**Background**

A university team enters a yearly planetary rover contest. The rover is driven from far away over a mobile data link. It crosses a yard of sand, slopes and rocks, picks up coloured rocks and carries them back. The team needs one wheeled rover with a sampling arm. Students will build and repair it in a teaching workshop with plain machines, and can send special work out.

**Goals**

- Drive at 0.8 m/s or more on firm, level ground.
- Climb a 15 degree slope, and hold there with the power off.
- Get past rocks 100 mm high.
- Pick up rocks of 20 to 80 mm and up to 150 g, from the ground up to 300 mm ahead of the wheels. The arm is rated for 0.5 kg at any reach.
- Carry at least one of the largest rocks while driving.
- Give the driver a view from at least 600 mm above the ground, as well as close views of the ground ahead and of the rock being picked up.
- Run for one hour at a mean draw of 150 W.

**Constraints**

- Quantity: one a year.
- Contest limits: 45 kg in all, and a starting box of 1,000 x 1,000 x 500 mm.
- Supply: 22.2 V, to suit the team's chargers. Charging must not need the rover taken apart.
- One stop button on the outside must cut the power to every drive. The radio link and cameras stay alive.
- Dry summer weather with blowing dust and sand; no rain.
- The team can replace a battery or a wheel in the field with hand tools.
- Cost aim: 12,000 dollars for materials, bought parts and outside work.

# The design

**Keeping the wheels useful among rocks**

I size the chassis for the full 45 kg, although I expect about 31.5 kg. On a 15 degree slope the wheels must push 45 x 9.81 x sin 15 = 114 N. With 320 mm tyres that is 4.6 N m at each of four wheels.

Turning is harder. Steered wheels would need four more motors, so the cost aim points to skid steering. With friction of 0.7, a 420 mm wheelbase and a 532 mm track, turning on the spot takes about 9.8 N m a wheel at 45 kg and 6.8 N m at 31.5 kg. A 70 W, 71:1 planetary gearmotor gives 7.5 N m rated and 20 N m peak, so at 45 kg turns on the spot must be short. Its 60 rpm makes 1.0 m/s.

A rigid four-wheel chassis lifts a wheel on the first 100 mm rock and can't choose which. Six wheels on rockers would follow the ground, but cost two more wheels and drives. I split the body instead: two pods side by side, each with two fixed wheels, on one transverse joint. A free joint would follow the ground by itself, but couldn't lift a wheel onto a rock. I drive it. At 30 degrees of twist one pod's front axle stands 420 x sin 30 = 210 mm above its rear axle. I draw the rover in such a climbing stance, with the far pod 50 degrees nose up.

The price is that the joint doesn't give by itself. The computer has to steer it to keep four wheels down, using a tilt sensor and an absolute ring on the joint.

**The twist joint**

At rest on level ground, the worst case is the rover balanced on two opposite wheels. Half of 45 kg then acts 210 mm from the pivot: 221 x 0.21 = 46 N m. A planetary gearmotor straight on the joint would put this through its 12 mm shaft. At 55 N m the small key would see about 500 MPa, so that loses. A 49:1 gearmotor with a single-start worm and a 30-tooth bronze wheel gives 55 N m rated, and the motor shaft carries under 6 N m. The 4.1 degree lead and the motor's brake hold the pose without power.

The pivot shaft is 25 mm 42CrMo4 with a 14 mm bore for the leads. Ground load and side scrub on one pod's wheels bend it with about 221 x 0.266 + 155 x 0.216 = 92 N m. With the keyseat taken out that is about 80 MPa. A notch factor of 3 there makes it 240 MPa, against about 450 MPa in reversed bending for tempered 42CrMo4. It is keyed into one hub block in the near pod, and turns in two 6005 bearings in the far pod. The worm hangs below in a greased housing. The wheel is bought, because a throated bronze wheel needs its own hob.

**Wheels that students can take off**

Each axle runs in two sealed 6002 bearings, 21 mm between centres, in a block under the belly. With 45 kg on two wheels, weight and scrub load the outer one with (221 x 57.5 + 155 x 160) / 21 = 1,790 N, inside its static rating of about 2.8 kN. A lip seal keeps the sand out. The hub is keyed, and one M6 screw releases the wheel. The wheel is a spun 3 mm disc on a turned rim with a bought tyre. All four drives are alike, which saves set-ups and spares.

**Reaching a rock**

The shoulder sits 319 mm above the ground. An upper arm of 430 mm and a forearm of 270 mm to the jaw pivots put the grip about 400 mm ahead of the tyres at ground level, with the upper arm near level.

I allow 1.4 kg for the upper arm and 1.1 kg for forearm and jaws. Stretched out with 0.5 kg, the shoulder needs 2.7 + 5.9 + 3.7 = 12.3 N m. A 32 mm, 411:1 gearmotor gives only 0.025 x 411 x 0.6 = 6.2 N m. A 3:1 spur pair brings this to 17 N m rated. The elbow needs about 3 N m, yet I give it the same motor, gears and bearings: one set of parts to make twice. On a 15 degree lean the slew needs about 12.3 x sin 15 = 3.2 N m and has 7.8.

Two meshing scoops open beyond 120 mm at the lips. A standard servo at 1.2 N m presses each with 0.6 / 0.062 = 9.7 N. With rubber pads at a friction of 0.8 they hold 15 N when near parallel, against 4.9 N for 0.5 kg.

The camera mast hinges 300 mm above the ground and is 400 mm long, so the driver looks from about 690 mm with the mast upright, and from 650 mm with a level view. The camera is canted by 30 degrees, and the hinge alone tilts the view from level to 60 down. Turning the rover replaces a pan motor. Two more cameras sit in the noses and one over the jaws.

**Making one of each**

The pods are 2 mm 5052 sheet, laser cut and folded, because 5052 takes tight bends. Bulkheads and crossmembers spread the loads of pivot and drives into the sheet. They are screwed in, so nothing is welded. Bearing parts are milled or turned from 6061. The joint gears, pinions, worm and axles are 42CrMo4, and the slew gear is hard-anodised 7075; hobbing, hardening and grinding may go out. Covers, jaws, cup and hood are nylon powder prints, since no mould pays for one piece.

**Leads, power and the stop**

Each pod has a 22.2 V, 8 Ah pack and its own power board. Leads cross the twist and both arm joints through 14 mm bores, and cross the slew in a capsule slip ring. They lie in free loops beside the joints. One button opens both drive relays and drops the spring brakes, while computer, modem and cameras stay on.

**Assembly and service**

Both middle frames are built on the bench, where the lock nut and keys can be reached, then lowered into the tubs. The worm unit comes up from below. The pods slide together, and one clamp collar, tightened from above, holds the shaft. Turret and mast are built on deck and lid. The deck comes off with seven screws and the lid with four. Each pack drops out on a belly hatch with six screws, and charges through a socket in the rear wall.

**Check against the brief**

- Speed: met, 1.0 m/s by motor speed.
- Slope: met on torque on firm ground, 4.6 of 7.5 N m. The brakes give 0.3 x 71 = 21 N m a wheel. The 2.9 N m left must also cover rolling drag in loose sand, which isn't worked out yet. Grip of the 42 mm tyres in loose sand is to be tested.
- Rocks of 100 mm: clearance met, 133 mm under the drives. Climbing is to be tested. On three wheels with the arm stowed I estimate tipping at 16 degrees in the drawn stance, and sooner with less twist. The angle has to be worked out over the whole twist range, and the computer given limits from it, before release. Wheels aren't lifted on steep slopes, and the arm reaches out only with four down.
- Reach, 0.5 kg and rock size: met by calculation, with 400 mm, 12.3 of 17 N m at the shoulder, and jaws that open beyond 120 mm. Gripping rough or wide rocks is to be tested.
- Carrying: met. The cup takes one 80 mm rock, which stands 32 mm above the rim, so large rocks need a trip each.
- Views: met, 625 to 690 mm over the hinge's viewing range, with close cameras in the noses and over the jaws.
- One hour at 150 W: met, 355 Wh. The packs don't share, but one alone holds 178 Wh.
- Supply and charging in place: met, 22.2 V.
- Mass: met by estimate, 31.5 kg; to be weighed with its harness.
- Starting box: met with level pods, 747 x 574 x 382 mm.
- Stop: the wiring provides it; to be tested before the first drive. Slew and mast have no brakes, and may creep on a slope. The jaws let go of a held rock. Both points stay open: slew and mast need braked motors unless their gearboxes are shown to hold, and the team has yet to say whether it can allow a dropped rock.
- Dust: seals and filtered fans; to be tested. The fans must blow inward, since the vent slots have no filter. The pods are vented, not watertight.
- Field repair: met, with hand tools.
- One a year: met; nothing needs a mould.
- Cost: not costed; parts and outside work have to be priced against the 12,000 dollars before ordering. Skid steering, shared drives and joints, and a bought worm wheel and tyres serve it.

design.py (build123d, millimetres) builds the pieces and their assembly, and ends with product, the parts list, where each made piece names the folder of its shop programs. Its other words: bodies: what moves as one, the first standing still; joins: how the copies of a body hold; joints: a tree, each at 0 in the pose drawn; stops: copies that meet at the end of a range; couples: gears, screws, belts and cables; rolls: how it runs on the floor; cables: drawn only; order: each copy with the way it comes from, and how far; show: about six seconds of the product at work; along: threaded on before the wire is fixed; yearly: how many are made in a year; spec: the ratings, loads, sizes and flows of such a product; drives: what moves each axis; tools: tool points with their payload. Part 1 of 4:

FILE: design.py
"""Student sample-return rover: two pods on one twist joint, four driven wheels, a folding sampling arm and a camera mast."""

from collections import defaultdict
from functools import cache
from math import acos, asin, atan, atan2, cos, degrees, hypot, pi, radians, sin, sqrt, tan

from build123d import *


# Chassis sizes: x to the rear, "side" from the plane between the pods, heights from the axles.
TYRE_D, TYRE_W, WHEELBASE, TRACK = 320, 42, 420, 532
TWIST = 50
POD_L, POD_IN, POD_OUT = 540, 17, 217
BELLY, SEAM, DECK, LID = 24, 75, 101, 114
SHEET, BEND_R, CORNER_GAP = 2, 2, 0.3
EDGE_BREAK = 0.25  # on the rims of tubs, deck and lid, which are too large to tumble and are deburred by hand
FLOOR = BELLY + SHEET
DECK_EDGE = 190  # where the deck turns down
LID_X, LID_SIDE = (-105, 190), (50, 185)  # the flat top of the lid
SEAL_TOP, SQUEEZE = SEAM + 2, 0.7  # the lid presses into the edge seal, which stops rattle; the pods are vented, not watertight
AXLES = (-WHEELBASE / 2, WHEELBASE / 2)

# ISO metric threads: pitch, clearance hole, and heads of ISO 4762, ISO 7380 and ISO 10642
PITCH = {3: 0.5, 4: 0.7, 5: 0.8, 6: 1}
CLEAR = {3: 3.4, 4: 4.5, 5: 5.5, 6: 6.6}
CAP_HEAD = {3: 5.5, 4: 7, 5: 8.5, 6: 10}
BUTTON_HEAD = {2.5: 4.7, 3: 5.7, 4: 7.6, 5: 9.5, 6: 10.5}
SUNK_HEAD = {3: 6.72, 4: 8.96, 5: 11.2, 6: 13.44}
INSERT_L = {3: 4, 4: 6}
SLIP, TIGHT = 0.02, 0.02  # off a shaft that slides in, and off a bore that grips

# Ball bearings: bore, outside, width
B6002, B6005, B7004 = (15, 32, 9), (25, 47, 12), (20, 42, 12)
B6801, B6802, B6804, B6805 = (12, 21, 5), (15, 24, 5), (20, 32, 7), (25, 37, 7)
MAST_FLANGE, ARM_FLANGE, SLEW_FLANGE = 1.1, 1.5, 1.5  # of the flanged 6802, 6804 and 6805
SPACER_MATCH = 0.04  # joint and spindle spacers are faced to the gap between their outer rings, or at most this over: the lock nuts never load the balls
PIVOT_SEAT, CAGE_SEAT, MAST_SEAT, ARM_SEAT, SLEW_BORE = (size[1] - TIGHT for size in (B6005, B6801, B6802, B6804, B6805))  # N7, pressed
WORM_SEAT = B7004[1] + SLIP  # H7, with retaining compound
RING_SEAT, WORM_JOURNAL = B6002[0] + 0.01, B7004[0] + 0.01  # k5, for the inner rings on axles and worm

# Parallel keys to DIN 6885: width, height, length, depth in the shaft
HUB_KEY, STUB_KEY, PIVOT_KEY, MOTOR_KEY = (5, 5, 20, 3), (4, 4, 16, 2.5), (8, 5, 40, 3.1), (2, 2, 14, 1.2)


def ring_of(circle, count, start=0):
    """Points spaced evenly on a bolt circle."""
    return [(circle / 2 * cos(a), circle / 2 * sin(a)) for a in (radians(start + 360 * k / count) for k in range(count))]


def grid(xs, ys):
    return [(x, y) for x in xs for y in ys]


def about(centre, points):
    return [(centre[0] + x, centre[1] + y) for x, y in points]


def keyway_top(shaft, key):
    """How far the keyway of a hub reaches from the axis."""
    return shaft / 2 - key[3] + key[1] + 0.3


# Wheel
DISC_D, DISC_T, DISH, DISC_FLAT = 258, 3, 10, (68, 220)
RIM_W, RIM_SEAT, RIM_BORE, RIM_LIP = 35, 239, 226, 3  # ETRTO bead seat 239
RIM_SCREWS = ring_of(232, 6, 30)
LUGS, LUG_GAP, LUG_DEPTH = 60, 6, 5
HUB_D, HUB_L, HUB_PILOT, CAP_T = 60, 24, 22, 8
HUB_SCREWS = ring_of(45, 6)
DISC_SIDE = 285  # outer face of the disc at its edge
HUB_SIDE = DISC_SIDE - DISH - DISC_T - HUB_L

# Wheel drive
BLOCK_SIDE, BLOCK_L, BLOCK_R, BLOCK_BORE, BLOCK_SEAT = 168, 68, 27, 26, 32
BLOCK_BOLTS = grid((-19.5, 19.5), (184, 203))
FLANGE_T, FLANGE_SCREWS = 8, [(-20, 17), (20, 17)]
DRIVE_PILOT, DRIVE_SCREWS, DRIVE_SHAFT_L = 22, ring_of(35, 4, 45), 22
WHEEL_MOTOR, TWIST_MOTOR = (50, 58, 15, 17), (38, 58, 15, 17)  # 42 mm gearmotors: lengths of gearbox, motor, brake and encoder
PLATE_T, PLATE_SCREWS, SPIGOT = 7, ring_of(41, 4, 45), 2
END_FLOAT = 0.3  # between the plate's spigot and the outer ring, so that the screws never load the balls
AXLE_D, STUB_D, STUB_L, COLLAR_L, AXLE_L = 15, 12, 21, 12, 93.5
AXLE_KEYS = (10.5, 78)  # middles of the stub key and the hub key
AXLE_SIDE = BLOCK_SIDE + BLOCK_L - BLOCK_SEAT - STUB_L
COUPLING_D, COUPLING_L, SLEEVE_L = 20, 40, 14
LEAD_SIDE = 45  # where a wheel motor's lead rises through the floor

# Frame
CROSS_W, CROSS_T, CROSS_SIDE = 60, 6, (23, 211)
CROSS_SCREWS = grid((-21, 21), (31,))
BULKHEAD_X, BULKHEAD_T, BULKHEAD_H = {-1: 43, 1: 48}, 10, 46  # x in the near and in the far pod
BULKHEAD_FEET, WALL_SCREWS = (30, 135, 203), (22, 38)  # screws through the floor, and through the inner wall
BULKHEAD_WINDOW = (169, 52)  # middle, width
PILLAR_D = 10

# Twist joint
PIVOT_Z, PIVOT_D, PIVOT_BORE, PIVOT_COLLAR, PIVOT_END = 56, 25, 14, 30, 144
CHEEK_T, CHEEK_R, CHEEK_SIDES = 15, 30, (32, 128)
CHEEK_W, HUB_BLOCK_W = (2 * BULKHEAD_X[side] - BULKHEAD_T for side in (1, -1))
CHEEK_SCREW_Z, HUB_BLOCK_TOP = (-23, 9), 24  # from the pivot
HUB_BLOCK_LAND, HUB_BLOCK_RAIL = 20, 6
CLAMP, CLAMP_SCREW = (PIVOT_D, 45, 15), (8, 17.5)  # slit collar: bore, outside, width; seat of its screw
READER, READER_SCREWS = (14, 22, 7), [(0, -6), (0, 6)]  # read head of the ring encoders
TWIST_READER, ENCODER_W = (29, 105), 9  # the head faces its ring squarely: distance from the pivot, degrees from straight up
WORM_SIDE, WORM_MODULE, WORM_D, WORM_TEETH, WORM_FACE, WORM_HUB = 80, 2.5, 35, 30, 22, (40, 44)  # one start, lead angle 4.1 degrees
WORM_LEAD, WORM_WHEEL_D = pi * WORM_MODULE, WORM_TEETH * WORM_MODULE
WORM_CENTRES = (WORM_WHEEL_D + WORM_D) / 2  # the worm lies below its wheel, in the grease
WORM_ROOT, WORM_NECK, WORM_THREAD, WORM_ENDS = WORM_D - 2.5 * WORM_MODULE, 26, 40, (-53, 52)
HOUSING_L, HOUSING_W, HOUSING_LIP, HOUSING_FLANGE = 106, 50, 50, (72, 10)
HOUSING_TOP, HOUSING_BOSS = BELLY - PIVOT_Z + WORM_CENTRES, (38, 4)  # the boss stands through the floor between the bulkheads, and takes the worm's thrust
HOUSING_BOLTS, HOUSING_SCREWS, WORM_PLATE_T = (-30.5, 30.5), grid((-19.5, 19.5), (-18, 18)), 6
HOOD_R, HOOD_WALL, TWIST_LEAD = 43, 2.5, (171, 71)
PIVOT_KEYS = (-107, -53, WORM_SIDE)

# 32 mm gearmotors and their pinions
MOTOR_D, MOTOR_PILOT, MOTOR_SHAFT, MOTOR_SHAFT_L = 32, 16, 8, 17
JOINT_MOTOR, SLEW_GEARMOTOR, MAST_MOTOR = (46, 22, 12), (38, 22), (46, 22)  # lengths of gearbox, flat motor and brake
MOTOR_SCREWS = ring_of(26, 4, 45)
MODULE, BACKLASH, PINION_TEETH, GEAR_W = 1, 0.1, 18, 10
PINION_HUB, PINION_START, PINION_TEETH_Z = 14, 2.5, 7  # from the gearbox's face

# Turret
SLEW = (-186, -108)
TABLE_D, TABLE_T, TABLE_Z = 165, 6, 111
SLEW_TEETH, SLEW_GEAR_W, SLEW_GEAR_SCREWS = 126, 7, ring_of(90, 4)
SLEW_MOTOR = (MODULE * (SLEW_TEETH + PINION_TEETH) / 2, 0)
SLEW_PLATE_T, SLEW_PILLARS = 6, grid((-64, 62), (-64, 64))
SLEW_BODY, SLEW_L, SLEW_SCREWS = 46, 37, ring_of(57, 4, 45)
SPINDLE_FLANGE, SPINDLE_L, SPINDLE_BORE, SPINDLE_SCREWS = 56, 59, 13, ring_of(42, 4, 45)
SLIP_RING, SLIP_RING_FLANGE, SLIP_RING_SCREWS = (12.5, 33), (25, 2.5), ring_of(19, 3)  # capsule in the spindle
SKIRT_WALL, GREASE_PLUG = 5, ring_of(2 * SLEW_MOTOR[0], 1, 165)  # felt closes the gap under the table; the plug turns over the pinion
SLEW_RANGE, STOP_PIN, STOP_CIRCLE, STOP_PIN_ANGLE = (-60, 240), 5, 148, 90  # a pin under the table meets two on the deck
SLEW_PIN = ring_of(STOP_CIRCLE, 1, STOP_PIN_ANGLE)
SLEW_STOPS = [ring_of(STOP_CIRCLE, 1, STOP_PIN_ANGLE + end + way * 2 * degrees(asin(STOP_PIN / STOP_CIRCLE)))[0] for end, way in zip(SLEW_RANGE, (-1, 1))]
SHOULDER_X, SHOULDER_Z, TURRET_T, TURRET_R = -222, 159, 12, 24
TURRET_BASE, TURRET_SCREWS = (-28, 52), (-19, 3)  # from the shoulder axis

# Shoulder and elbow share these
JOINT_TEETH, NECK_D, NECK_L, JOINT_PILOT, JOINT_BORE, JOINT_GAP, JOINT_L = 54, 36, 11, 18, 14, 24.5, 58
JOINT_SCREWS, JOINT_DOWELS, DOWEL = ring_of(27, 4, 45), ring_of(27, 2, 90), 4
JOINT_CENTRES = MODULE * (JOINT_TEETH + PINION_TEETH) / 2
CAGE_R, CAGE_ROOM, CAGE_H, CAGE_DEPTH = (23, 31), (16.5, 28.5), 20.5, 14.5  # round pinion and gear: it holds their grease and carries the pinion's free end
CAGE_SCREWS, CAGE_DOWELS, CAGE_DOWEL = ring_of(40, 4)[1:], [(8, -21), (8, 21)], 3
JOINT_RING, JOINT_READER = (38, 5), (27, 0)  # absolute encoder

# Upper arm
UPPER_L, UPPER_TILT, UPPER_SIDE = 430, 2.5, 115
TRAY_T, WEB, TRAY_WALL, BOSS_D = 20, 4, 3, 38
SHOULDER_R, LOBE_R, ELBOW_R, TRAY_END, ELBOW_RECESS = 22, 27, 27, 402, 42
ARM_BOARD, TIE_MOUNT = (106, 14), (325, 3)
BUFFER = (20, 12.5)  # the stowed arm lies on it
ARM_REST = (SHOULDER_X + UPPER_L * cos(radians(UPPER_TILT)), -UPPER_SIDE - TRAY_T / 2)

# Forearm and gripper
FORE_L, FORE_TILT = 270, 1.8
ELBOW_H, COVER_REAR, COVER_FRONT, COVER_R, COVER_T, COVER_DEPTH = 68, -74, 48, 25, 2, 23
BOX_REAR, BOX_SHOULDER, BOX_NOSE, BOX_TIP = -62, 48, 96, 34
BOX_DEPTH, BOX_NOSE_DEPTH, BOX_BEVEL = 84, 44, 18
COVER_SCREWS = grid((-52, 34), (-24, 24))
TUBE, TUBE_WALL, TUBE_START, PAD_T, TUBE_SCREWS = 25, 2, 50, 16, (60, 84)
SOCKET, SOCKET_BOLT = (-72, -48), -60  # from the jaw pivots
JAW_MODULE, JAW_TEETH, JAW_L, JAW_W, JAW_H, JAW_T, JAW_WALL, JAW_BACK, JAW_OPEN = 1.5, 20, 98, 38, 58, 4, 2.4, 26, 40
JAW_PIVOT = JAW_MODULE * JAW_TEETH / 2
JAW_LIP, GRIP_PAD = 0.2 - JAW_PIVOT, (64, 2, 6)  # rubber on both rims
BODY_H, SERVO_SEAT, SERVO_SCREWS, HORN_SCREWS = 49, 7, grid((14, -34), (-5, 5)), [(-7, 0), (7, 0)]  # standard 40 x 20 servo
EYE_D, EYE_Z = 14, 39  # gripper camera

# Mast
MAST_X, MAST_Z, MAST_SIDES, MAST_WALL = -58, 140, (65, 143), 8.5
MAST_PROFILE = [(-25, -26), (25, -26), (25, 2), (11, 34), (0, 34), (-25, 6)]  # about the hinge
MAST_COVER_SCREWS, MAST_FEET = [(-21, -11), (-21, 1), (19, -20), (4, 25)], grid((-17, 17), (24, 56))
MAST_BLOCK_T, MAST_BLOCK_R, MAST_SPIGOT, MAST_RECESS, SHIM = 16, 19, 33, 5.1, 1
MAST_BLOCK_SCREWS, MAST_BLOCK_FEET = [(-19, -20), (19, -20)], (-10, 10)
ROOT_W, ROOT_T, ROOT_L, ROOT_SOCKET, MAST_D, MAST_L = 28, 22, 65, 25, 16, 400
MAST_PLANE = MAST_SIDES[1] + MAST_BLOCK_T + MAST_FLANGE + SHIM + ROOT_T / 2
MAST_REST, MAST_REST_SCREWS = (125, MAST_PLANE), [(-8, 0), (8, 0)]
CAMERA_CANT = 30  # the hinge tilts the view: level at 60 degrees, 30 down when upright, 60 down at 120

# Outside fittings
CUP, CUP_Z, CUP_D, CUP_SCREWS = (326, -50), (118, 168), (80, 96), grid((-10, 10), (66,))
CUP_BRACKET = 8
CAMERA, CAMERA_D, CAMERA_SCREWS = (76, 50), 30, grid((-14, 14), (-14, 14))
MODEM, MODEM_SCREWS, ANTENNA, DECK_LEAD = (130, -166), [(-30, 0), (30, 0)], (-21, -158), (-76, -108)
NEAR_SWITCH = (184, -166)
FAR_SWITCH, STOP, MAST_LEAD, CHARGE_JACK = (50, 58), (130, 105), (-3, 156), (195, 62)

# Electrics
FAN, FAN_SCREWS, GRILLE_HOLE, VENT_X = (135, 51), grid((-16, 16), (-16, 16)), 5, range(-234, -185, 8)
PACK, NEAR_PACK, FAR_PACK, STRAPS = (60, 165, 52), (88, -117), (-140, 117), (-15, 15)
PACK_SOCKET, PACK_SOCKET_Y = (8.4, 16, 16), -60  # XT60, on top between the straps
HATCH, HATCH_OPENING, HATCH_SCREWS = (80, 186), (62, 170), grid((-36, 36), (-70, 0, 70))  # each pack drops out of the belly on its hatch
CONTROLLER_SCREWS, NEAR_CONTROLLERS, FAR_CONTROLLERS = grid((-22, 22), (-33, 33)), [(-84, -169)], [(85, 117), (140, 117)]
COMPUTER, COMPUTER_SCREWS = (149.5, -136), grid((-24.5, 24.5), (-29, 29))  # M2.5 on 49 x 58
PORT_FACE, NETWORK_PORT, USB_PORTS = 52.5, (-18, 8.5), grid((0, 18), (5.3, 12.9))  # across and above the computer's underside
USB_PLUG, NETWORK_PLUG = ((12, 4.5, 10), (15.5, 7.4, 30)), ((11.7, 8, 12), (14, 12, 26))  # shell and moulding: USB type A, RJ45
TILT_SENSOR, TILT_SCREWS = (-84, -56), [(-14, 0), (14, 0)]
BOARD_T, SPACER_L, STANDOFF_L = 1.6, 5, 8
JOINT_BOARD, JOINT_BOARD_SCREWS, SLEW_BOARD, MAST_BOARD = (96, 46), grid((-44, 44), (-19, 19)), (-155, -108), (104, 47)
POWER_BOARD, POWER_BOARD_SCREWS, POWER_SIDE = (68, 110), grid((-24, 24), (-50, 50)), 109
JOINT_SOCKETS = {"bus in": (-41, 0), "motor A": (-26, 17), "angle A": (-26, -17), "angle B": (10, 17), "bus out": (26, 17), "motor B": (41, 0), "servo": (28, -17)}
POWER_SOCKETS = {"battery": (-22, 38), "drive 1": (-22, -30), "drive 2": (-22, -39), "charge": (13, 50), "switch": (29, 40), "stop": (29, 31), "brakes": (29, 22), "logic": (29, 13),
                 "computer": (29, -6), "ports": (29, -22), "fan": (29, -36)}
DECK_PILLARS, LID_PILLARS = [(172, -28), (256, -40), (256, -176)], grid((-93, 160), (62, 160))
GROMMET_HOLE, GROMMET_FLANGE = 14, 17

UP, DOWN = (Align.CENTER, Align.CENTER, Align.MIN), (Align.CENTER, Align.CENTER, Align.MAX)
CUT = Mode.SUBTRACT

# Turns that point a piece's z along a chassis axis, its y staying up
TO_NEAR, TO_REAR, TO_FAR, TO_FRONT = (Rot(0, 0, a) * Rot(90, 0, 0) for a in (0, 90, 180, 270))
FLIP = Rot(180, 0, 0)


# ---------------------------------------------------------------- features

def at(points, z=0):
    return Locations(*[(x, y, z) for x, y in points])


def hole(d, depth):
    Cylinder(d / 2, depth, align=DOWN, mode=CUT)


def chamfered(section, size=0.4):
    """(diameter, z) corners, anticlockwise, as (radius, z) points with the outer corners broken; a third number is that corner's own chamfer."""
    corners, points = [Vector(c[0] / 2, c[1]) for c in section], []
    for k, here in enumerate(corners):
        come, go = here - corners[k - 1], corners[(k + 1) % len(corners)] - here
        leg = section[k][2] if len(section[k]) > 2 else size
        if leg and here.X and come.normalized().cross(go.normalized()).Z > 0.9:
            points += [here - come.normalized() * leg, here + go.normalized() * leg]
        else:
            points.append(here)
    return [(p.X, p.Y) for p in points]


def half_section(section, size=0.4):
    with BuildSketch(Plane.XZ) as outline:
        Polygon(*chamfered(section, size), align=None)
    return outline.sketch


def turn(section, size=0.4):
    revolve(half_section(section, size), Axis.Z)


def sleeve(bore, outside, length):
    return [(bore, 0), (outside, 0), (outside, length), (bore, length)]


def drilled_depth(m, depth):
    """How deep the tap drill goes at full diameter under a blind thread."""
    return depth + 3 * PITCH[m]


@cache
def blind_thread(m, depth):
    core, floor = m - PITCH[m], drilled_depth(m, depth)
    with BuildPart() as room:
        turn([(0, -floor - 0.3 * core), (core, -floor), (core, -depth), (m, -depth), (m, 0), (0, 0)], 0)
    return room.part


def tapped(m, depth):
    add(blind_thread(m, depth), mode=CUT)


def countersunk(m, depth):
    hole(CLEAR[m], depth)
    Cone(CLEAR[m] / 2, SUNK_HEAD[m] / 2, (SUNK_HEAD[m] - CLEAR[m]) / 2, align=DOWN, mode=CUT)


def insert_hole(m):
    hole(m + 1, INSERT_L[m] + 2)


def dowel_hole(d, depth):
    """Blind, and reamed to grip the pin."""
    hole(d - TIGHT, depth)
    with Locations((0, 0, -depth)):
        Cone(0, d / 2 - 0.1, 0.3 * (d - 0.2), align=DOWN, mode=CUT)


def socket_section(d, mouth, depth):
    """A reamed blind bore down from the end of a shaft, with its drill point."""
    return [(d, mouth), (d, mouth - depth), (d - 0.3, mouth - depth, 0), (d - 0.3, mouth - depth - 0.6), (0, mouth - depth - 0.6 - 0.3 * (d - 0.3))]


def keyway(shaft, key, start, length):
    with Locations((0, 0, start)):
        Box(keyway_top(shaft, key), key[0], length, align=(Align.MIN, Align.CENTER, Align.MIN), mode=CUT)


@cache
def key_shape(key):
    with BuildPart() as part:
        with BuildSketch(Plane.YZ):
            SlotOverall(key[2], key[0], rotation=90)
        extrude(amount=key[1])
    return part.part


def key_place(shaft, key, z):
    return Pos(shaft / 2 - key[3], 0, z)


def keyseat(shaft, key, z):
    with Locations(key_place(shaft, key, z)):
        add(key_shape(key), mode=CUT)


def polar(r, angle):
    return Vector(r * cos(angle), r * sin(angle))


def gear_face(module, teeth, backlash=BACKLASH):
    """Involute teeth of 20 degrees, one centred on +x."""
    pitch, pressure = module * teeth / 2, radians(20)
    base, root, tip = pitch * cos(pressure), pitch - 1.25 * module, pitch + module

    def half(r):
        roll = acos(min(base / r, 1))
        return pi / 2 / teeth - backlash / 2 / pitch + tan(pressure) - pressure - tan(roll) + roll

    radii, edges = (max(base, root), pitch, tip), []
    for k in range(teeth):
        middle, step = 2 * pi * k / teeth, 2 * pi / teeth
        rise, fall = ([polar(r, middle + way * half(r)) for r in radii] for way in (-1, 1))
        foot, heel, following = (polar(root, a) for a in (middle - half(root), middle + half(root), middle + step - half(root)))
        edges += [Edge.make_three_point_arc(*rise), Edge.make_line(rise[2], fall[2]), Edge.make_three_point_arc(*fall[::-1]), Edge.make_line(heel, following)]
        if base > root:
            edges += [Edge.make_line(foot, rise[0]), Edge.make_line(fall[0], heel)]
    return Face(Wire(edges))


def belt_round(*circles):
    """The outline of a belt round circles (x, y, r) that are listed anticlockwise."""
    normals, edges = [], []
    for (x, y, r), (u, v, s) in zip(circles, circles[1:] + circles[:1]):
        normals.append(atan2(v - y, u - x) - acos((r - s) / Vector(u - x, v - y).length))
    for k, (x, y, r) in enumerate(circles):
        start, (u, v, s) = normals[k - 1], circles[(k + 1) % len(circles)]
        sweep = (normals[k] - start) % (2 * pi)
        arc = [Vector(x, y) + polar(r, start + sweep * f) for f in (0, 0.5, 1)]
        edges += [Edge.make_three_point_arc(*arc), Edge.make_line(arc[2], Vector(u, v) + polar(s, normals[k]))]
    return Face(Wire(edges))


def inset(corners, normal, margins):
    """A flat convex polygon with the side from each corner to the next moved in by its margin."""
    middle, lines = sum(corners, Vector()) / len(corners), []
    for a, b, margin in zip(corners, corners[1:] + corners[:1], margins):
        along = (b - a).normalized()
        inward = normal.cross(along) * (1 if normal.cross(along).dot(middle - a) > 0 else -1)
        lines.append((a + inward * margin, along, inward))
    return [p + along * ((q - p).dot(inward) / along.dot(inward)) for (p, along, _), (q, _, inward) in zip(lines[-1:] + lines, lines)]


def fold(base, flanges, gap=CORNER_GAP):
    """Sheet metal from its inside faces: a base, and flanges whose first two corners are those of a side of the base."""
    base, flanges = [Vector(p) for p in base], [[Vector(p) for p in flange] for flange in flanges]
    inside = sum((p for flange in flanges for p in flange), sum(base, Vector())) / (len(base) + sum(map(len, flanges)))

    def outward(face):
        normal = (face[1] - face[0]).cross(face[2] - face[0]).normalized()
        return normal if normal.dot(face[0] - inside) > 0 else -normal

    def plate(corners, normal):
        extrude(Face(Wire.make_polygon(corners)), SHEET, dir=normal)

    down, setbacks = outward(base), [0] * len(base)
    for flange in flanges:
        setbacks[base.index(flange[0])] = BEND_R * tan(radians(down.get_angle(outward(flange))) / 2)
    flat = inset(base, down, setbacks)
    plate(flat, down)
    for flange in flanges:
        k, out = base.index(flange[0]), outward(flange)
        wall = inset(flange, out, [setbacks[k], gap, *[0] * (len(flange) - 3), gap])
        along = (flange[1] - flange[0]).normalized()
        ends = max(0, (wall[0] - flat[k]).dot(along)), min((p - flat[k]).dot(along) for p in (wall[1], flat[(k + 1) % len(base)]))
        a, b = (flat[k] + along * end for end in ends)
        revolve(Face(Wire.make_polygon([a, b, b + down * SHEET, a + down * SHEET])), Axis(a - down * BEND_R, down.cross(out)), down.get_angle(out))
        plate(wall, out)


def break_rims(sheet, size):
    """Chamfers the outline, slots and grille of a folded sheet on both sides; with size 0 they stay as the laser leaves them."""
    broad = [f for f in sheet.faces().filter_by(GeomType.PLANE) if f.area > SHEET * f.outer_wire().length]
    bends = sheet.faces().filter_by(GeomType.CYLINDER).edges().filter_by(GeomType.LINE)
    if size:
        chamfer([e for f in broad for e in f.edges() if e not in bends and (not e.is_closed or abs(2 * e.radius - GRILLE_HOLE) < 0.01)], size)


def flanges_on(base, *rests):
    return [[a, b, *rest] for a, b, rest in zip(base, base[1:] + base[:1], rests)]


# ---------------------------------------------------------------- pods

END, IN_WALL, OUT_WALL = POD_L / 2 - SHEET, POD_IN + SHEET, POD_OUT - SHEET  # inside faces
UNDER_DECK, UNDER_LID = DECK - SHEET, LID - SHEET


def rectangle(xs, ys, z):
    return [(xs[0], ys[0], z), (xs[1], ys[0], z), (xs[1], ys[1], z), (xs[0], ys[1], z)]


def sided(side, points):
    return [(x, side * y) for x, y in points]


def block_bolts(side):
    return [p for x in AXLES for p in about((x, 0), sided(side, BLOCK_BOLTS))]


def cross_screws(side):
    return [p for x in AXLES for p in about((x, 0), sided(side, CROSS_SCREWS))]


def bulkheads(side):
    return -BULKHEAD_X[side], BULKHEAD_X[side]


def bulkhead_feet(side):
    return sided(side, grid(bulkheads(side), BULKHEAD_FEET))


def controller_screws(controllers):
    return [p for centre in controllers for p in about(centre, CONTROLLER_SCREWS)]


WORM_BOLTS = about((0, WORM_SIDE), grid(bulkheads(1), HOUSING_BOLTS))
MAST_BOARD_SCREWS = about(MAST_BOARD, JOINT_BOARD_SCREWS)
SLEW_BOARD_SCREWS = about(SLEW_BOARD, [(y, x) for x, y in JOINT_BOARD_SCREWS])
STANDOFFS = SLEW_BOARD_SCREWS + about(COMPUTER, COMPUTER_SCREWS)
NEAR_PILLARS = about(SLEW, SLEW_PILLARS) + DECK_PILLARS


def front_wall(side):
    return Pos(-POD_L / 2, side * CAMERA[0], CAMERA[1]) * TO_FRONT


def rear_wall(side, z):
    return Pos(POD_L / 2, side, z) * TO_REAR


def inner_wall(side, z):
    return Pos(0, side * POD_IN, z) * (TO_NEAR if side > 0 else TO_FAR)


def tub_openings(side, pack):
    """What both tubs have: holes for frame and drives, the battery opening, camera window, pivot hole, charging socket, fan grille and vents."""
    with at(block_bolts(side), FLOOR):
        hole(CLEAR[6], SHEET)
    with at(cross_screws(side) + bulkhead_feet(side), FLOOR):
        hole(CLEAR[5], SHEET)
    with Locations(inner_wall(side, FLOOR)), at(grid(bulkheads(side), WALL_SCREWS)):
        hole(CLEAR[5], SHEET)
    with at(grid(AXLES, (side * LEAD_SIDE,)), FLOOR):
        hole(GROMMET_HOLE, SHEET)
    with BuildSketch(Plane.XY.offset(BELLY)) as opening, Locations(pack):
        RectangleRounded(*HATCH_OPENING, 2)
    extrude(opening.sketch, SHEET, mode=CUT)
    with at(about(pack, HATCH_SCREWS), FLOOR):
        hole(4.2, SHEET)  # M3 self-clinching nuts
    with Locations(front_wall(side)):
        hole(CAMERA_D + 0.6, SHEET)
        with at(CAMERA_SCREWS):
            hole(CLEAR[3], SHEET)
    with Locations(inner_wall(side, PIVOT_Z)):
        hole(PIVOT_COLLAR + 1.5, SHEET)
    with Locations(rear_wall(side * CHARGE_JACK[0], CHARGE_JACK[1])):
        hole(8.2, SHEET)
    with Locations(rear_wall(side * FAN[0], FAN[1])):
        with at(FAN_SCREWS):
            hole(CLEAR[3], SHEET)
        with at(ring_of(25, 10) + ring_of(10, 4)):
            hole(GRILLE_HOLE, SHEET)
    with at(grid(VENT_X, (side * POD_OUT,)), FAN[1]):  # behind the front wheel
        Box(3, 2 * SHEET, 28, mode=CUT)


def make_near_tub(edge_break=EDGE_BREAK):
    base = rectangle((-END, END), (-OUT_WALL, -IN_WALL), FLOOR)
    low, edge, top = (-OUT_WALL, SEAM - 0.5), (-DECK_EDGE + 0.5, UNDER_DECK), (-IN_WALL, UNDER_DECK)
    with BuildPart() as tub:
        fold(base, flanges_on(base, [(END, *low), (-END, *low)], [(END, *top), (END, *edge), (END, *low)],
                              [(-END, *top), (END, *top)], [(-END, *low), (-END, *edge), (-END, *top)]))
        tub_openings(-1, NEAR_PACK)
        with at(NEAR_PILLARS, FLOOR):
            hole(CLEAR[5], SHEET)
        with at(controller_screws(NEAR_CONTROLLERS) + about(TILT_SENSOR, TILT_SCREWS), FLOOR):
            hole(CLEAR[3], SHEET)
        with at(STANDOFFS, FLOOR):
            hole(4.2, SHEET)  # self-clinching standoffs
        with Locations(rear_wall(CUP[1], 0)), at(CUP_SCREWS):
            hole(5.4, SHEET)  # M4 self-clinching nuts
        break_rims(tub, edge_break)
    return tub.part


def make_far_tub(edge_break=EDGE_BREAK):
    base, rim = (rectangle((-END, END), (IN_WALL, OUT_WALL), z) for z in (FLOOR, SEAM))
    with BuildPart() as tub:
        fold(base, flanges_on(base, *zip(rim[1:] + rim[:1], rim)))
        tub_openings(1, FAR_PACK)
        with at(LID_PILLARS + WORM_BOLTS, FLOOR):
            hole(CLEAR[5], SHEET)
        with at(controller_screws(FAR_CONTROLLERS), FLOOR):
            hole(CLEAR[3], SHEET)
        with at(MAST_BOARD_SCREWS, FLOOR):
            hole(4.2, SHEET)  # self-clinching standoffs
        with at([TWIST_LEAD], FLOOR):
            hole(GROMMET_HOLE, SHEET)
        with BuildSketch(Plane.XY.offset(BELLY)), Locations((0, WORM_SIDE)):  # the worm wheel reaches down through the floor
            RectangleRounded(CHEEK_W + 0.4, HOUSING_BOSS[0] + 2, 2)
        extrude(amount=SHEET, mode=CUT)
        with Locations(inner_wall(1, PIVOT_Z)):  # the frame is lowered in with its shaft
            Box(PIVOT_COLLAR + 1.5, SEAM - PIVOT_Z, SHEET, align=(Align.CENTER, Align.MIN, Align.MAX), mode=CUT)
        with Locations(rear_wall(*FAR_SWITCH)):
            hole(6.2, SHEET)
        break_rims(tub, edge_break)
    return tub.part


def make_deck(edge_break=EDGE_BREAK):
    base = rectangle((-POD_L / 2, POD_L / 2), (-DECK_EDGE, -POD_IN), UNDER_DECK)
    with BuildPart() as deck:
        fold(base, flanges_on(base, [(x, -OUT_WALL - 0.5, SEAM) for x in (POD_L / 2, -POD_L / 2)]), gap=0)
        for d, points in ((SLEW_BODY + 2, [SLEW]), (34, about(SLEW, [SLEW_MOTOR])), (CLEAR[4], about(SLEW, SLEW_SCREWS)), (CLEAR[5], [*NEAR_PILLARS, *about(SLEW, SLEW_STOPS), ARM_REST]),
                          (4.2, about(MODEM, MODEM_SCREWS)), (GROMMET_HOLE, [DECK_LEAD]), (10.5, [ANTENNA]), (6.2, [NEAR_SWITCH])):
            with at(points, DECK):
                hole(d, SHEET)
        break_rims(deck, edge_break)
    return deck.part


MAST_BASE = about((MAST_X, MAST_SIDES[0]), MAST_FEET)
MAST_BLOCK_BASE, MAST_REST_BASE = about((MAST_X, MAST_SIDES[1] + MAST_BLOCK_T / 2), grid(MAST_BLOCK_FEET, (0,))), about(MAST_REST, MAST_REST_SCREWS)
MAST_MOTOR_LEAD = (MAST_X, MAST_SIDES[0] + 9)


def make_lid(edge_break=EDGE_BREAK):
    base, rim = rectangle(LID_X, LID_SIDE, UNDER_LID), rectangle((-END - 1, END + 1), (IN_WALL - 1, OUT_WALL + 1), SEAL_TOP)
    with BuildPart() as lid:
        fold(base, flanges_on(base, *zip(rim[1:] + rim[:1], rim)), gap=0.5)
        for d, points in ((CLEAR[5], LID_PILLARS), (CLEAR[4], MAST_BASE + MAST_BLOCK_BASE + MAST_REST_BASE), (GROMMET_HOLE, [MAST_LEAD, MAST_MOTOR_LEAD]), (22.3, [STOP])):  # 22 mm IEC 60947 button
            with at(points, LID):
                hole(d, SHEET)
        break_rims(lid, edge_break)
    return lid.part


def make_battery_hatch():
    with BuildPart() as hatch:
        with BuildSketch():
            RectangleRounded(*HATCH, 5)
            with Locations(*grid(STRAPS, (-PACK[1] / 2 - 0.75, PACK[1] / 2 + 0.75))):
                RectangleRounded(22, 3, 1, mode=CUT)
        extrude(amount=SHEET)
        with at(HATCH_SCREWS, SHEET):
            hole(CLEAR[3], SHEET)
    return hatch.part


def make_edge_seal():
    with BuildPart() as seal:
        for lip, z, height, mode in ((1, SEAM - 3, SEAL_TOP + SQUEEZE - SEAM + 3, Mode.ADD), (0, SEAM - 3, 3, CUT)):
            with BuildSketch(Plane.XY.offset(z)), Locations((0, (POD_IN + POD_OUT) / 2)):
                Rectangle(POD_L + 2 * lip, POD_OUT - POD_IN + 2 * lip)
                Rectangle(2 * (END - lip), OUT_WALL - IN_WALL - 2 * lip, mode=CUT)
            extrude(amount=height, mode=mode)
    return seal.part


CROSS_HOLES = ((CLEAR[6], BLOCK_BOLTS), (GROMMET_FLANGE + 3, [(0, LEAD_SIDE)]))
CROSS_THREADS = ((5, CROSS_SCREWS), (3, about((0, POWER_SIDE), POWER_BOARD_SCREWS)))


def make_crossmember():
    with BuildPart() as bar:
        with Locations((0, sum(CROSS_SIDE) / 2)):
            Box(CROSS_W, CROSS_SIDE[1] - CROSS_SIDE[0], CROSS_T, align=UP)
        for d, points in CROSS_HOLES + CROSS_THREADS:
            with at(points, CROSS_T):
                hole(d, CROSS_T)
    return bar.part


CHEEK_MIDDLES = (CHEEK_SIDES[0] + CHEEK_T / 2, CHEEK_SIDES[1] - CHEEK_T / 2)
BULKHEAD_HOLES = grid(CHEEK_MIDDLES, [PIVOT_Z - FLOOR + z for z in CHEEK_SCREW_Z])
BULKHEAD_SIDE, EDGE_THREAD = (IN_WALL, CROSS_SIDE[1]), 10
BULKHEAD_THREADS = [*[(5, Pos(y, 0, BULKHEAD_T / 2) * Rot(90, 0, 0)) for y in (*BULKHEAD_FEET, *[WORM_SIDE + y for y in HOUSING_BOLTS])],
                    *[(5, Pos(IN_WALL, z, BULKHEAD_T / 2) * Rot(0, -90, 0)) for z in WALL_SCREWS], (4, Pos(WORM_SIDE, BULKHEAD_H, BULKHEAD_T / 2) * Rot(-90, 0, 0))]


def make_bulkhead():
    with BuildPart() as plate:
        with BuildSketch():
            with Locations((sum(BULKHEAD_SIDE) / 2, BULKHEAD_H / 2)):
                RectangleRounded(BULKHEAD_SIDE[1] - BULKHEAD_SIDE[0], BULKHEAD_H, BEND_R + 1)
            with Locations((BULKHEAD_WINDOW[0], BULKHEAD_H / 2)):
                RectangleRounded(BULKHEAD_WINDOW[1], BULKHEAD_H - 16, 7, mode=CUT)
        extrude(amount=BULKHEAD_T)
        with at(BULKHEAD_HOLES, BULKHEAD_T):
            hole(CLEAR[5], BULKHEAD_T)
        for m, place in BULKHEAD_THREADS:
            with Locations(place):
                tapped(m, EDGE_THREAD)
    return plate.part


PILLARS = {"Slew pillar": UNDER_DECK - SLEW_PLATE_T - FLOOR, "Deck pillar": UNDER_DECK - FLOOR, "Lid pillar": UNDER_LID - FLOOR}
PILLAR_THREAD = 12


def pillar_section(length):
    return [(0, 0), (PILLAR_D, 0), (PILLAR_D, length), (0, length)]


def pillar(length):
    with BuildPart() as part:
        turn(pillar_section(length))
        with Locations(Pos(0, 0, length), FLIP):
            tapped(5, PILLAR_THREAD)
    return part.part


def make_slew_pillar():
    return pillar(PILLARS["Slew pillar"])


def make_deck_pillar():
    return pillar(PILLARS["Deck pillar"])


def make_lid_pillar():
    return pillar(PILLARS["Lid pillar"])


def make_cup():
    (low, high), (foot, mouth), wall, reach = CUP_Z, CUP_D, 2.5, POD_L / 2 - CUP[0]
    with BuildPart() as cup:
        with BuildSketch(Plane.XZ):  # bracket on the rear wall
            foot_z = CUP_SCREWS[0][1] - 16
            Polygon((reach, foot_z), (reach + CUP_BRACKET, foot_z), (reach + CUP_BRACKET, low - 20), (-20, low), (-20, low + wall), (reach, low + wall), align=None)
        extrude(amount=18, both=True)
        turn([(0, low), (foot, low), (mouth, high - 4), (mouth + 5, high - 4), (mouth + 5, high), (mouth - 2 * wall + 1, high), (foot - 2 * wall, low + wall), (0, low + wall)], 0.8)
        with Locations(Pos(reach + CUP_BRACKET, 0, 0) * TO_REAR), at(CUP_SCREWS):
            hole(CLEAR[4], CUP_BRACKET)
    return cup.part


# ---------------------------------------------------------------- wheel and its drive

def make_tyre():
    r, bead, rim, crown = TYRE_W / 2, (RIM_W - RIM_LIP) / 2, DISC_D / 2 + 0.3, TYRE_D / 2
    seat = RIM_SEAT / 2 - 0.5  # stretched onto the rim and bonded
    with BuildPart() as tyre:
        with BuildSketch(Plane.XZ):
            with BuildLine():
                Polyline((crown - r, r), (rim + 3, r - 0.5), (rim, r - 2.5), (rim, bead), (seat, bead), (seat, 0))
                ThreePointArc((crown - r, r), (crown - 6, 14.7), (crown - 0.2, 3))
                Polyline((crown - 0.2, 3), (crown, 0))
                mirror(about=Plane.XZ)
            make_face()
        revolve(axis=Axis.Z)
        for way, start in ((1, 90 / LUGS), (-1, 270 / LUGS)):
            with BuildSketch(Plane.XZ, mode=Mode.PRIVATE) as notch:
                Polygon(*[(crown + x, way * z) for x, z in ((1, 1.5), (1 - LUG_DEPTH, 1.5), (-2 - LUG_DEPTH, 12), (-14, r + 3), (1, r + 3))[::-way]], align=None)
            gap = extrude(notch.sketch, LUG_GAP / 2, both=True, mode=Mode.PRIVATE)
            with PolarLocations(0, LUGS, start):
                add(gap, mode=CUT)
    return tyre.part


RIM_SECTION = [(RIM_BORE, 0), (DISC_D, 0), (DISC_D, RIM_LIP), (RIM_SEAT, RIM_LIP), (RIM_SEAT, RIM_W), (RIM_BORE, RIM_W)]
RIM_THREAD = 9


def make_rim():
    with BuildPart() as rim:
        turn(RIM_SECTION)
        with at(RIM_SCREWS, RIM_W):
            tapped(3, RIM_THREAD)
    return rim.part


DISC_FACE = [(HUB_PILOT + 0.3, 0), (DISC_FLAT[0], 0), (DISC_FLAT[1], DISH), (DISC_D, DISH)]


def make_wheel_disc():
    with BuildPart() as disc:
        turn([(d, z - DISC_T) for d, z in DISC_FACE] + DISC_FACE[::-1], 0)
        with at(HUB_SCREWS):
            hole(CLEAR[5], DISC_T)
        with at(RIM_SCREWS, DISH):
            countersunk(3, DISC_T)
    return disc.part


HUB_FLANGE, HUB_TOP = 8, HUB_L + DISC_T + SPIGOT
HUB_SECTION = [(AXLE_D, 0), (30, 0), (30, HUB_L - HUB_FLANGE), (HUB_D, HUB_L - HUB_FLANGE), (HUB_D, HUB_L), (HUB_PILOT, HUB_L), (HUB_PILOT, HUB_TOP), (AXLE_D, HUB_TOP)]


def make_hub():
    with BuildPart() as hub:
        turn(HUB_SECTION)
        keyway(AXLE_D, HUB_KEY, 0, HUB_TOP)
        with at(HUB_SCREWS, HUB_L):
            hole(5, HUB_FLANGE)
    return hub.part


CAP_SECTION = [(HUB_PILOT + 0.2, 0), (HUB_D, 0), (HUB_D, CAP_T, 1), (CLEAR[6], CAP_T), (CLEAR[6], SPIGOT + 0.2), (HUB_PILOT + 0.2, SPIGOT + 0.2)]
CAP_SINK = (9.5, 5)


def make_hub_cap():
    with BuildPart() as cap:
        turn(CAP_SECTION)
        with at(HUB_SCREWS, CAP_T):
            hole(CLEAR[5], CAP_T)
            hole(*CAP_SINK)
    return cap.part


COLLAR_Z = STUB_L + B6002[2]
AXLE_SECTION = [(0, 0), (STUB_D - SLIP, 0), (STUB_D - SLIP, STUB_L), (RING_SEAT, STUB_L), (RING_SEAT, COLLAR_Z), (20, COLLAR_Z), (20, COLLAR_Z + COLLAR_L),
                (RING_SEAT, COLLAR_Z + COLLAR_L), (RING_SEAT, AXLE_L), (0, AXLE_L)]
AXLE_THREAD, SEAT_END = 13, COLLAR_Z + COLLAR_L + B6002[2]


def make_axle():
    with BuildPart() as axle:
        turn(AXLE_SECTION)
        revolve(half_section([(d, SEAT_END + z) for d, z in sleeve(AXLE_D - SLIP, 20, AXLE_L)], 0), Axis.Z, mode=CUT)  # sleeve and hub slide on
        keyseat(STUB_D, STUB_KEY, AXLE_KEYS[0])
        keyseat(AXLE_D, HUB_KEY, AXLE_KEYS[1])
        with Locations((0, 0, AXLE_L)):
            tapped(6, AXLE_THREAD)
    return axle.part


COUPLING_SECTION = sleeve(STUB_D, COUPLING_D, COUPLING_L)
SLEEVE_SECTION = sleeve(AXLE_D, 20, SLEEVE_L)


def make_coupling():
    with BuildPart() as coupling:
        turn(COUPLING_SECTION)
        keyway(STUB_D, STUB_KEY, 0, COUPLING_L)
    return coupling.part


def make_seal_sleeve():
    with BuildPart() as part:
        turn(SLEEVE_SECTION)
    return part.part


SEAL = (20, 30, 5)
PLATE_SECTION = [(27, END_FLOAT - SPIGOT), (B6002[1] - 0.05, END_FLOAT - SPIGOT), (B6002[1] - 0.05, 0), (50, 0), (50, PLATE_T), (SEAL[1], PLATE_T),
                 (SEAL[1], PLATE_T - SEAL[2]), (27, PLATE_T - SEAL[2])]


def make_bearing_plate():
    with BuildPart() as plate:
        turn(PLATE_SECTION)
        with at(PLATE_SCREWS, PLATE_T):
            hole(CLEAR[3], PLATE_T)
    return plate.part


def block_outline():
    with BuildSketch() as outline:
        with BuildLine():
            Polyline((BLOCK_R, 0), (BLOCK_R, BELLY), (-BLOCK_R, BELLY), (-BLOCK_R, 0))
            ThreePointArc((-BLOCK_R, 0), (0, -BLOCK_R), (BLOCK_R, 0))
        make_face()
        fillet(outline.vertices().group_by(Axis.Y)[-1], 2)
    return outline.sketch


BLOCK_THREADS = {3: 8, 4: 8, 6: 14}


def make_bearing_block():
    with BuildPart() as block:
        extrude(block_outline(), BLOCK_L)
        with Locations((0, 0, BLOCK_L)):
            hole(BLOCK_BORE, BLOCK_L)
            hole(B6002[1], BLOCK_SEAT)
            with at(PLATE_SCREWS):
                tapped(3, BLOCK_THREADS[3])
        chamfer([e for e in block.edges().filter_by(GeomType.CIRCLE).group_by(Axis.Z)[-1] if abs(e.radius - B6002[1] / 2) < 0.01], 0.4)
        with Locations(*[Pos(x, y, 0) * FLIP for x, y in FLANGE_SCREWS]):
            tapped(4, BLOCK_THREADS[4])
        with Locations(*[Pos(x, BELLY, side - BLOCK_SIDE) * Rot(-90, 0, 0) for x, side in BLOCK_BOLTS]):
            tapped(6, BLOCK_THREADS[6])
    return block.part


FLANGE_SINK = (7.5, 4.4)


def make_motor_flange():
    with BuildPart() as flange:
        extrude(block_outline(), FLANGE_T)
        Cylinder((BLOCK_BORE - 0.06) / 2, FLANGE_T + SPIGOT, align=UP)
        chamfer(flange.edges().group_by(Axis.Z)[-1], 0.4)
        with Locations((0, 0, FLANGE_T + SPIGOT)):
            hole(DRIVE_PILOT, FLANGE_T + SPIGOT)
        with at(DRIVE_SCREWS + FLANGE_SCREWS, FLANGE_T):
            hole(CLEAR[4], FLANGE_T)
        with at(DRIVE_SCREWS, FLANGE_T):
            hole(*FLANGE_SINK)
    return flange.part


# ---------------------------------------------------------------- twist joint

PIVOT_SHOULDERS = (-CHEEK_SIDES[0], CHEEK_SIDES[0] + CHEEK_T - B6005[2])
PIVOT_FIT, PIVOT_THREAD = PIVOT_D - SLIP, 12  # M25 x 1.5 at the far end, for a KM5 lock nut
PIVOT_SECTION = [(PIVOT_BORE, -PIVOT_END, 1), (PIVOT_FIT, -PIVOT_END, 1), (PIVOT_FIT, PIVOT_SHOULDERS[0]), (PIVOT_COLLAR, PIVOT_SHOULDERS[0]), (PIVOT_COLLAR, PIVOT_SHOULDERS[1]),
                 (PIVOT_FIT, PIVOT_SHOULDERS[1]), (PIVOT_FIT, PIVOT_END, 1), (PIVOT_BORE, PIVOT_END, 1)]


def make_pivot_shaft():
    with BuildPart() as shaft:
        turn(PIVOT_SECTION)
        for z in PIVOT_KEYS:
            keyseat(PIVOT_D, PIVOT_KEY, z)
    return shaft.part


PIVOT_SPACER_L = WORM_SIDE - WORM_HUB[1] / 2 - CHEEK_SIDES[0] - CHEEK_T
PIVOT_SPACER_SECTION = sleeve(PIVOT_D + 0.2, 31, PIVOT_SPACER_L)


def make_pivot_spacer():
    with BuildPart() as spacer:
        turn(PIVOT_SPACER_SECTION)
    return spacer.part


def edge_holes(width, planes):
    """Where the bulkheads' screws go into a piece that stands between them."""
    return [Pos(x, way * width / 2, z) * Rot(-90 * way, 0, 0) for x in CHEEK_SCREW_Z for way in (1, -1) for z in planes]


def mouth(part, d, z):
    return [e for e in part.edges().filter_by(GeomType.CIRCLE) if abs(e.radius - d / 2) < 0.01 and abs(e.center().Z - z) < 0.01]


HUB_BLOCK_L, CHEEK_THREAD, CHEEK_LIP, READER_THREAD = CHEEK_SIDES[1] - CHEEK_SIDES[0], 11.5, 42, 7
CHEEK_EDGE_HOLES, HUB_BLOCK_HOLES = edge_holes(CHEEK_W, [CHEEK_T / 2]), edge_holes(HUB_BLOCK_W, [CHEEK_T / 2, HUB_BLOCK_L - CHEEK_T / 2])
TWIST_READER_SEAT = Rot(0, 0, TWIST_READER[1]) * Pos(TWIST_READER[0], 0, 0)
TWIST_READER_SCREWS = [tuple((TWIST_READER_SEAT * Pos(x, y, 0)).position)[:2] for x, y in READER_SCREWS]


def make_bearing_cheek():
    """x is up: the cheek stands on the floor between the bulkheads."""
    with BuildPart() as cheek:
        with BuildSketch() as outline:
            with Locations((FLOOR - PIVOT_Z + BULKHEAD_H / 2, 0)):
                RectangleRounded(BULKHEAD_H, CHEEK_W, 2)
            Circle(CHEEK_R - 0.5)
            fillet([v for v in outline.vertices() if v.X > 0 and 1 < abs(v.Y) < CHEEK_R], 8)
        extrude(amount=CHEEK_T)
        with Locations((0, 0, CHEEK_T)):
            hole(CHEEK_LIP, CHEEK_T)
            hole(PIVOT_SEAT, B6005[2])
        chamfer(mouth(cheek, PIVOT_SEAT, CHEEK_T), 0.4)
        with Locations(*CHEEK_EDGE_HOLES):
            tapped(5, CHEEK_THREAD)
        with Locations(*[Pos(x, y, 0) * FLIP for x, y in TWIST_READER_SCREWS]):
            tapped(3, READER_THREAD)
    return cheek.part

def make_hub_block():
    """x is up. One frame holds both seats of the pivot shaft, so they are bored and keyed in line."""
    with BuildPart() as block:
        with BuildSketch(Plane.YZ.offset(FLOOR - PIVOT_Z)), Locations((0, HUB_BLOCK_L / 2)):
            RectangleRounded(HUB_BLOCK_W, HUB_BLOCK_L, 2)
            RectangleRounded(HUB_BLOCK_W - 2 * HUB_BLOCK_RAIL, HUB_BLOCK_L - 2 * HUB_BLOCK_LAND, 9, mode=CUT)
        extrude(amount=PIVOT_Z - FLOOR + HUB_BLOCK_TOP)
        with Locations((0, 0, HUB_BLOCK_L)):
            hole(PIVOT_D, HUB_BLOCK_L)
        chamfer(mouth(block, PIVOT_D, HUB_BLOCK_L), 0.8)
        keyway(PIVOT_D, PIVOT_KEY, 0, HUB_BLOCK_L)
        with Locations(*HUB_BLOCK_HOLES):
            tapped(5, CHEEK_THREAD)
    return block.part


WORM_TIP, WORM_FLAT, WORM_SOCKET = WORM_D + 2 * WORM_MODULE, 1.7, (20, 16)  # groove at its root; depth of the bore and of its keyway
WORM_SHOULDERS, WORM_RUN_OUT = (WORM_ENDS[0] + B7004[2], HOUSING_LIP - B7004[2]), WORM_THREAD / 2 + 7
WORM_SECTION = [(0, WORM_ENDS[0]), (WORM_JOURNAL, WORM_ENDS[0]), (WORM_JOURNAL, WORM_SHOULDERS[0]), (WORM_NECK, WORM_SHOULDERS[0]), (WORM_NECK, -WORM_RUN_OUT),
                (WORM_TIP, -WORM_THREAD / 2, 0), (WORM_TIP, WORM_THREAD / 2, 0), (WORM_NECK, WORM_RUN_OUT), (WORM_NECK, WORM_SHOULDERS[1]), (WORM_JOURNAL, WORM_SHOULDERS[1]),
                (WORM_JOURNAL, WORM_ENDS[1]), *socket_section(STUB_D, WORM_ENDS[1], WORM_SOCKET[0])]


def make_worm():
    depth = (WORM_TIP - WORM_ROOT) / 2 + 0.3
    wide = WORM_FLAT / 2 + depth * tan(radians(20))
    with BuildSketch(Plane.XZ) as section:
        Polygon((WORM_ROOT / 2, -WORM_FLAT / 2), (WORM_ROOT / 2 + depth, -wide), (WORM_ROOT / 2 + depth, wide), (WORM_ROOT / 2, WORM_FLAT / 2), align=None)
    groove = sweep(section.sketch, Helix(WORM_LEAD, WORM_LEAD, WORM_D / 2), is_frenet=True)
    with BuildPart() as worm:
        turn(WORM_SECTION)
        for k in range(-4, 4):
            add(Pos(0, 0, k * WORM_LEAD) * groove, mode=CUT)
        keyway(STUB_D, STUB_KEY, WORM_ENDS[1] - WORM_SOCKET[1], WORM_SOCKET[1])
    return worm.part


HOUSING_BORE, HOUSING_POCKET, HOUSING_THREAD = 36, (66, WORM_FACE + 4, 11), 9.5


def make_worm_housing():
    """z is the worm's axis, y is up: it hangs under the belly."""
    with BuildPart() as housing:
        with Locations((0, HOUSING_TOP)):
            Box(HOUSING_W, HOUSING_TOP + HOUSING_W / 2, HOUSING_L, align=(Align.CENTER, Align.MAX, Align.CENTER))
            Box(*HOUSING_FLANGE, HOUSING_L, align=(Align.CENTER, Align.MAX, Align.CENTER))
        boss_top = Plane.XZ.offset(-HOUSING_TOP - HOUSING_BOSS[1])
        with BuildSketch(boss_top):
            RectangleRounded(HOUSING_BOSS[0], CHEEK_W - 0.1, 3)
        extrude(amount=HOUSING_BOSS[1])
        with Locations(Pos(0, 0, -HOUSING_L / 2) * FLIP):
            hole(WORM_SEAT, HOUSING_L / 2 + HOUSING_LIP)
            hole(HOUSING_BORE, HOUSING_L)
        chamfer(mouth(housing, WORM_SEAT, -HOUSING_L / 2), 0.4)
        with BuildSketch(boss_top):
            RectangleRounded(HOUSING_POCKET[1], HOUSING_POCKET[0], 6.5)
        extrude(amount=HOUSING_POCKET[2], mode=CUT)
        with Locations(Pos(0, 0, HOUSING_L / 2), Pos(0, 0, -HOUSING_L / 2) * Rot(0, 180, 0)), at(HOUSING_SCREWS):
            tapped(4, HOUSING_THREAD)
        with Locations(Pos(0, HOUSING_TOP, 0) * Rot(-90, 0, 0)), at(grid(HOUSING_BOLTS, bulkheads(1))):
            hole(CLEAR[5], HOUSING_FLANGE[1])
    return housing.part


END_PLATE_RECESS = (HOUSING_BORE, 1)  # clears the worm and its inner ring


def worm_plate():
    with BuildSketch() as outline:
        RectangleRounded(HOUSING_W, 2 * HOUSING_TOP - 1, 3)
        with Locations(*HOUSING_SCREWS):
            Circle(CLEAR[4] / 2, mode=CUT)
    extrude(outline.sketch, WORM_PLATE_T)


def make_worm_motor_plate():
    with BuildPart() as plate:
        worm_plate()
        with Locations((0, 0, WORM_PLATE_T)):
            hole(DRIVE_PILOT, WORM_PLATE_T)
            with at(DRIVE_SCREWS):
                countersunk(4, WORM_PLATE_T)
    return plate.part


def make_worm_end_plate():
    with BuildPart() as plate:
        worm_plate()
        with Locations((0, 0, WORM_PLATE_T)):
            hole(*END_PLATE_RECESS)
    return plate.part


HOOD_SCREWS, HOOD_FOOT = grid(bulkheads(1), (0,)), 3


def make_worm_hood():
    """It lies on the bulkheads, between the cheeks, and closes the worm wheel's grease room."""
    length, axis = HUB_BLOCK_L - 2 * CHEEK_T - 0.6, Pos(0, 0, PIVOT_Z - FLOOR - BULKHEAD_H) * Rot(90, 0, 0)
    with BuildPart() as hood:
        Box(CHEEK_W + 2 * BULKHEAD_T, length, HOOD_FOOT, align=UP)
        with Locations(axis):
            Cylinder(HOOD_R + HOOD_WALL, length)
            Cylinder(HOOD_R, length - 2 * HOOD_WALL, mode=CUT)
        split(bisect_by=Plane.XY)
        with at(HOOD_SCREWS, HOOD_FOOT):
            hole(CLEAR[4], HOOD_FOOT)
    return hood.part


# ---------------------------------------------------------------- turret

def make_slew_plate():
    with BuildPart() as plate:
        with BuildSketch():
            (front, low), (rear, high) = SLEW_PILLARS[0], SLEW_PILLARS[-1]
            add(belt_round((front, low, 9), (rear, low, 9), (SLEW_MOTOR[0], 0, 21), (rear, high, 9), (front, high, 9)))
            with at([(-4, -51), (-4, 51)]):
                SlotOverall(84, 22, mode=CUT)
            with Locations((-51, 0)):
                SlotOverall(64, 22, rotation=90, mode=CUT)
        extrude(amount=SLEW_PLATE_T)
        for d, points in ((SLEW_BODY + 0.3, [(0, 0)]), (CLEAR[4], SLEW_SCREWS), (CLEAR[5], SLEW_PILLARS), (MOTOR_PILOT + 0.3, [SLEW_MOTOR]), (CLEAR[3], about(SLEW_MOTOR, MOTOR_SCREWS)),
                          (STOP_PIN - TIGHT, SLEW_STOPS)):
            with at(points, SLEW_PLATE_T):
                hole(d, SLEW_PLATE_T)
    return plate.part


SLEW_SEAT, SLEW_FLANGE_T = SLEW_L - SLEW_PLATE_T, 7
SLEW_HOUSING_SECTION = [(SLEW_BORE, 0), (SLEW_BODY, 0), (SLEW_BODY, SLEW_SEAT - SLEW_FLANGE_T), (68, SLEW_SEAT - SLEW_FLANGE_T), (68, SLEW_SEAT), (SLEW_BODY, SLEW_SEAT), (SLEW_BODY, SLEW_L), (SLEW_BORE, SLEW_L)]


def make_slew_housing():
    with BuildPart() as housing:
        turn(SLEW_HOUSING_SECTION)
        with at(SLEW_SCREWS, SLEW_SEAT):
            hole(4, SLEW_FLANGE_T)
    return housing.part


SPINDLE_SHOULDER, SPINDLE_THREAD = UNDER_DECK + SLEW_FLANGE - TABLE_Z, 10  # M25 x 1.5 for a KM5 lock nut
SPINDLE_SECTION = [(SPINDLE_BORE, -SPINDLE_L, 1), (B6805[0] - SLIP, -SPINDLE_L, 1), (B6805[0] - SLIP, SPINDLE_SHOULDER), (28.5, SPINDLE_SHOULDER), (28.5, -SLEW_GEAR_W), (SPINDLE_FLANGE - 0.04, -SLEW_GEAR_W),
                   (SPINDLE_FLANGE - 0.04, 0), (B6805[0], 0), (B6805[0], TABLE_T - 1), (SPINDLE_BORE, TABLE_T - 1)]
SLIP_RING_THREAD = 7


def make_spindle():
    with BuildPart() as spindle:
        turn(SPINDLE_SECTION)
        with at(SPINDLE_SCREWS):
            hole(4, SLEW_GEAR_W)
        with at(SLIP_RING_SCREWS, TABLE_T - 1):
            tapped(3, SLIP_RING_THREAD)
    return spindle.part


SPINDLE_SPACER_SECTION = sleeve(B6805[0] + 0.2, 28.8, SLEW_L + 2 * (SLEW_FLANGE - B6805[2]))


def make_spindle_spacer():
    with BuildPart() as spacer:
        turn(SPINDLE_SPACER_SECTION, 0.2)
    return spacer.part


def tip_d(teeth):
    return MODULE * (teeth + 2)


def cut_teeth(teeth, z, width):
    """Takes the gaps between the teeth out of the blank."""
    with BuildSketch(Plane.XY.offset(z)) as gaps:
        Circle(tip_d(teeth) / 2 + 1)
        add(gear_face(MODULE, teeth), mode=CUT)
    extrude(gaps.sketch, width, mode=CUT)


def blank(section, teeth):
    """The section with stock on the tips, which cut_teeth takes off."""
    return [(c[0] + 1, *c[1:]) if c[0] == tip_d(teeth) else c for c in section]


SLEW_GEAR_SECTION = [(SPINDLE_FLANGE, 0), (tip_d(SLEW_TEETH), 0, 0), (tip_d(SLEW_TEETH), SLEW_GEAR_W, 0), (SPINDLE_FLANGE, SLEW_GEAR_W)]
PINION_W = GEAR_W + 1
PINION_SHOULDER, PINION_END = PINION_TEETH_Z + PINION_W, WEB + CAGE_DEPTH + B6801[2]
PINION_JOURNAL = B6801[0] - 0.01  # g6: it floats in the cage's bearing
PINION_FOOT = [(MOTOR_SHAFT, PINION_START), (PINION_HUB, PINION_START), (PINION_HUB, PINION_TEETH_Z), (tip_d(PINION_TEETH), PINION_TEETH_Z, 0)]
PINION_SECTION = [*PINION_FOOT, (tip_d(PINION_TEETH), PINION_SHOULDER, 0), (PINION_JOURNAL, PINION_SHOULDER), (PINION_JOURNAL, PINION_END), (MOTOR_SHAFT, PINION_END)]
SLEW_PINION_SECTION = [*PINION_FOOT, (tip_d(PINION_TEETH), MOTOR_SHAFT_L, 0), (MOTOR_SHAFT, MOTOR_SHAFT_L)]


def make_slew_gear():
    with BuildPart() as gear:
        turn(blank(SLEW_GEAR_SECTION, SLEW_TEETH))
        cut_teeth(SLEW_TEETH, 0, SLEW_GEAR_W)
        with at(SLEW_GEAR_SCREWS, SLEW_GEAR_W):
            hole(4, SLEW_GEAR_W)
    return gear.part
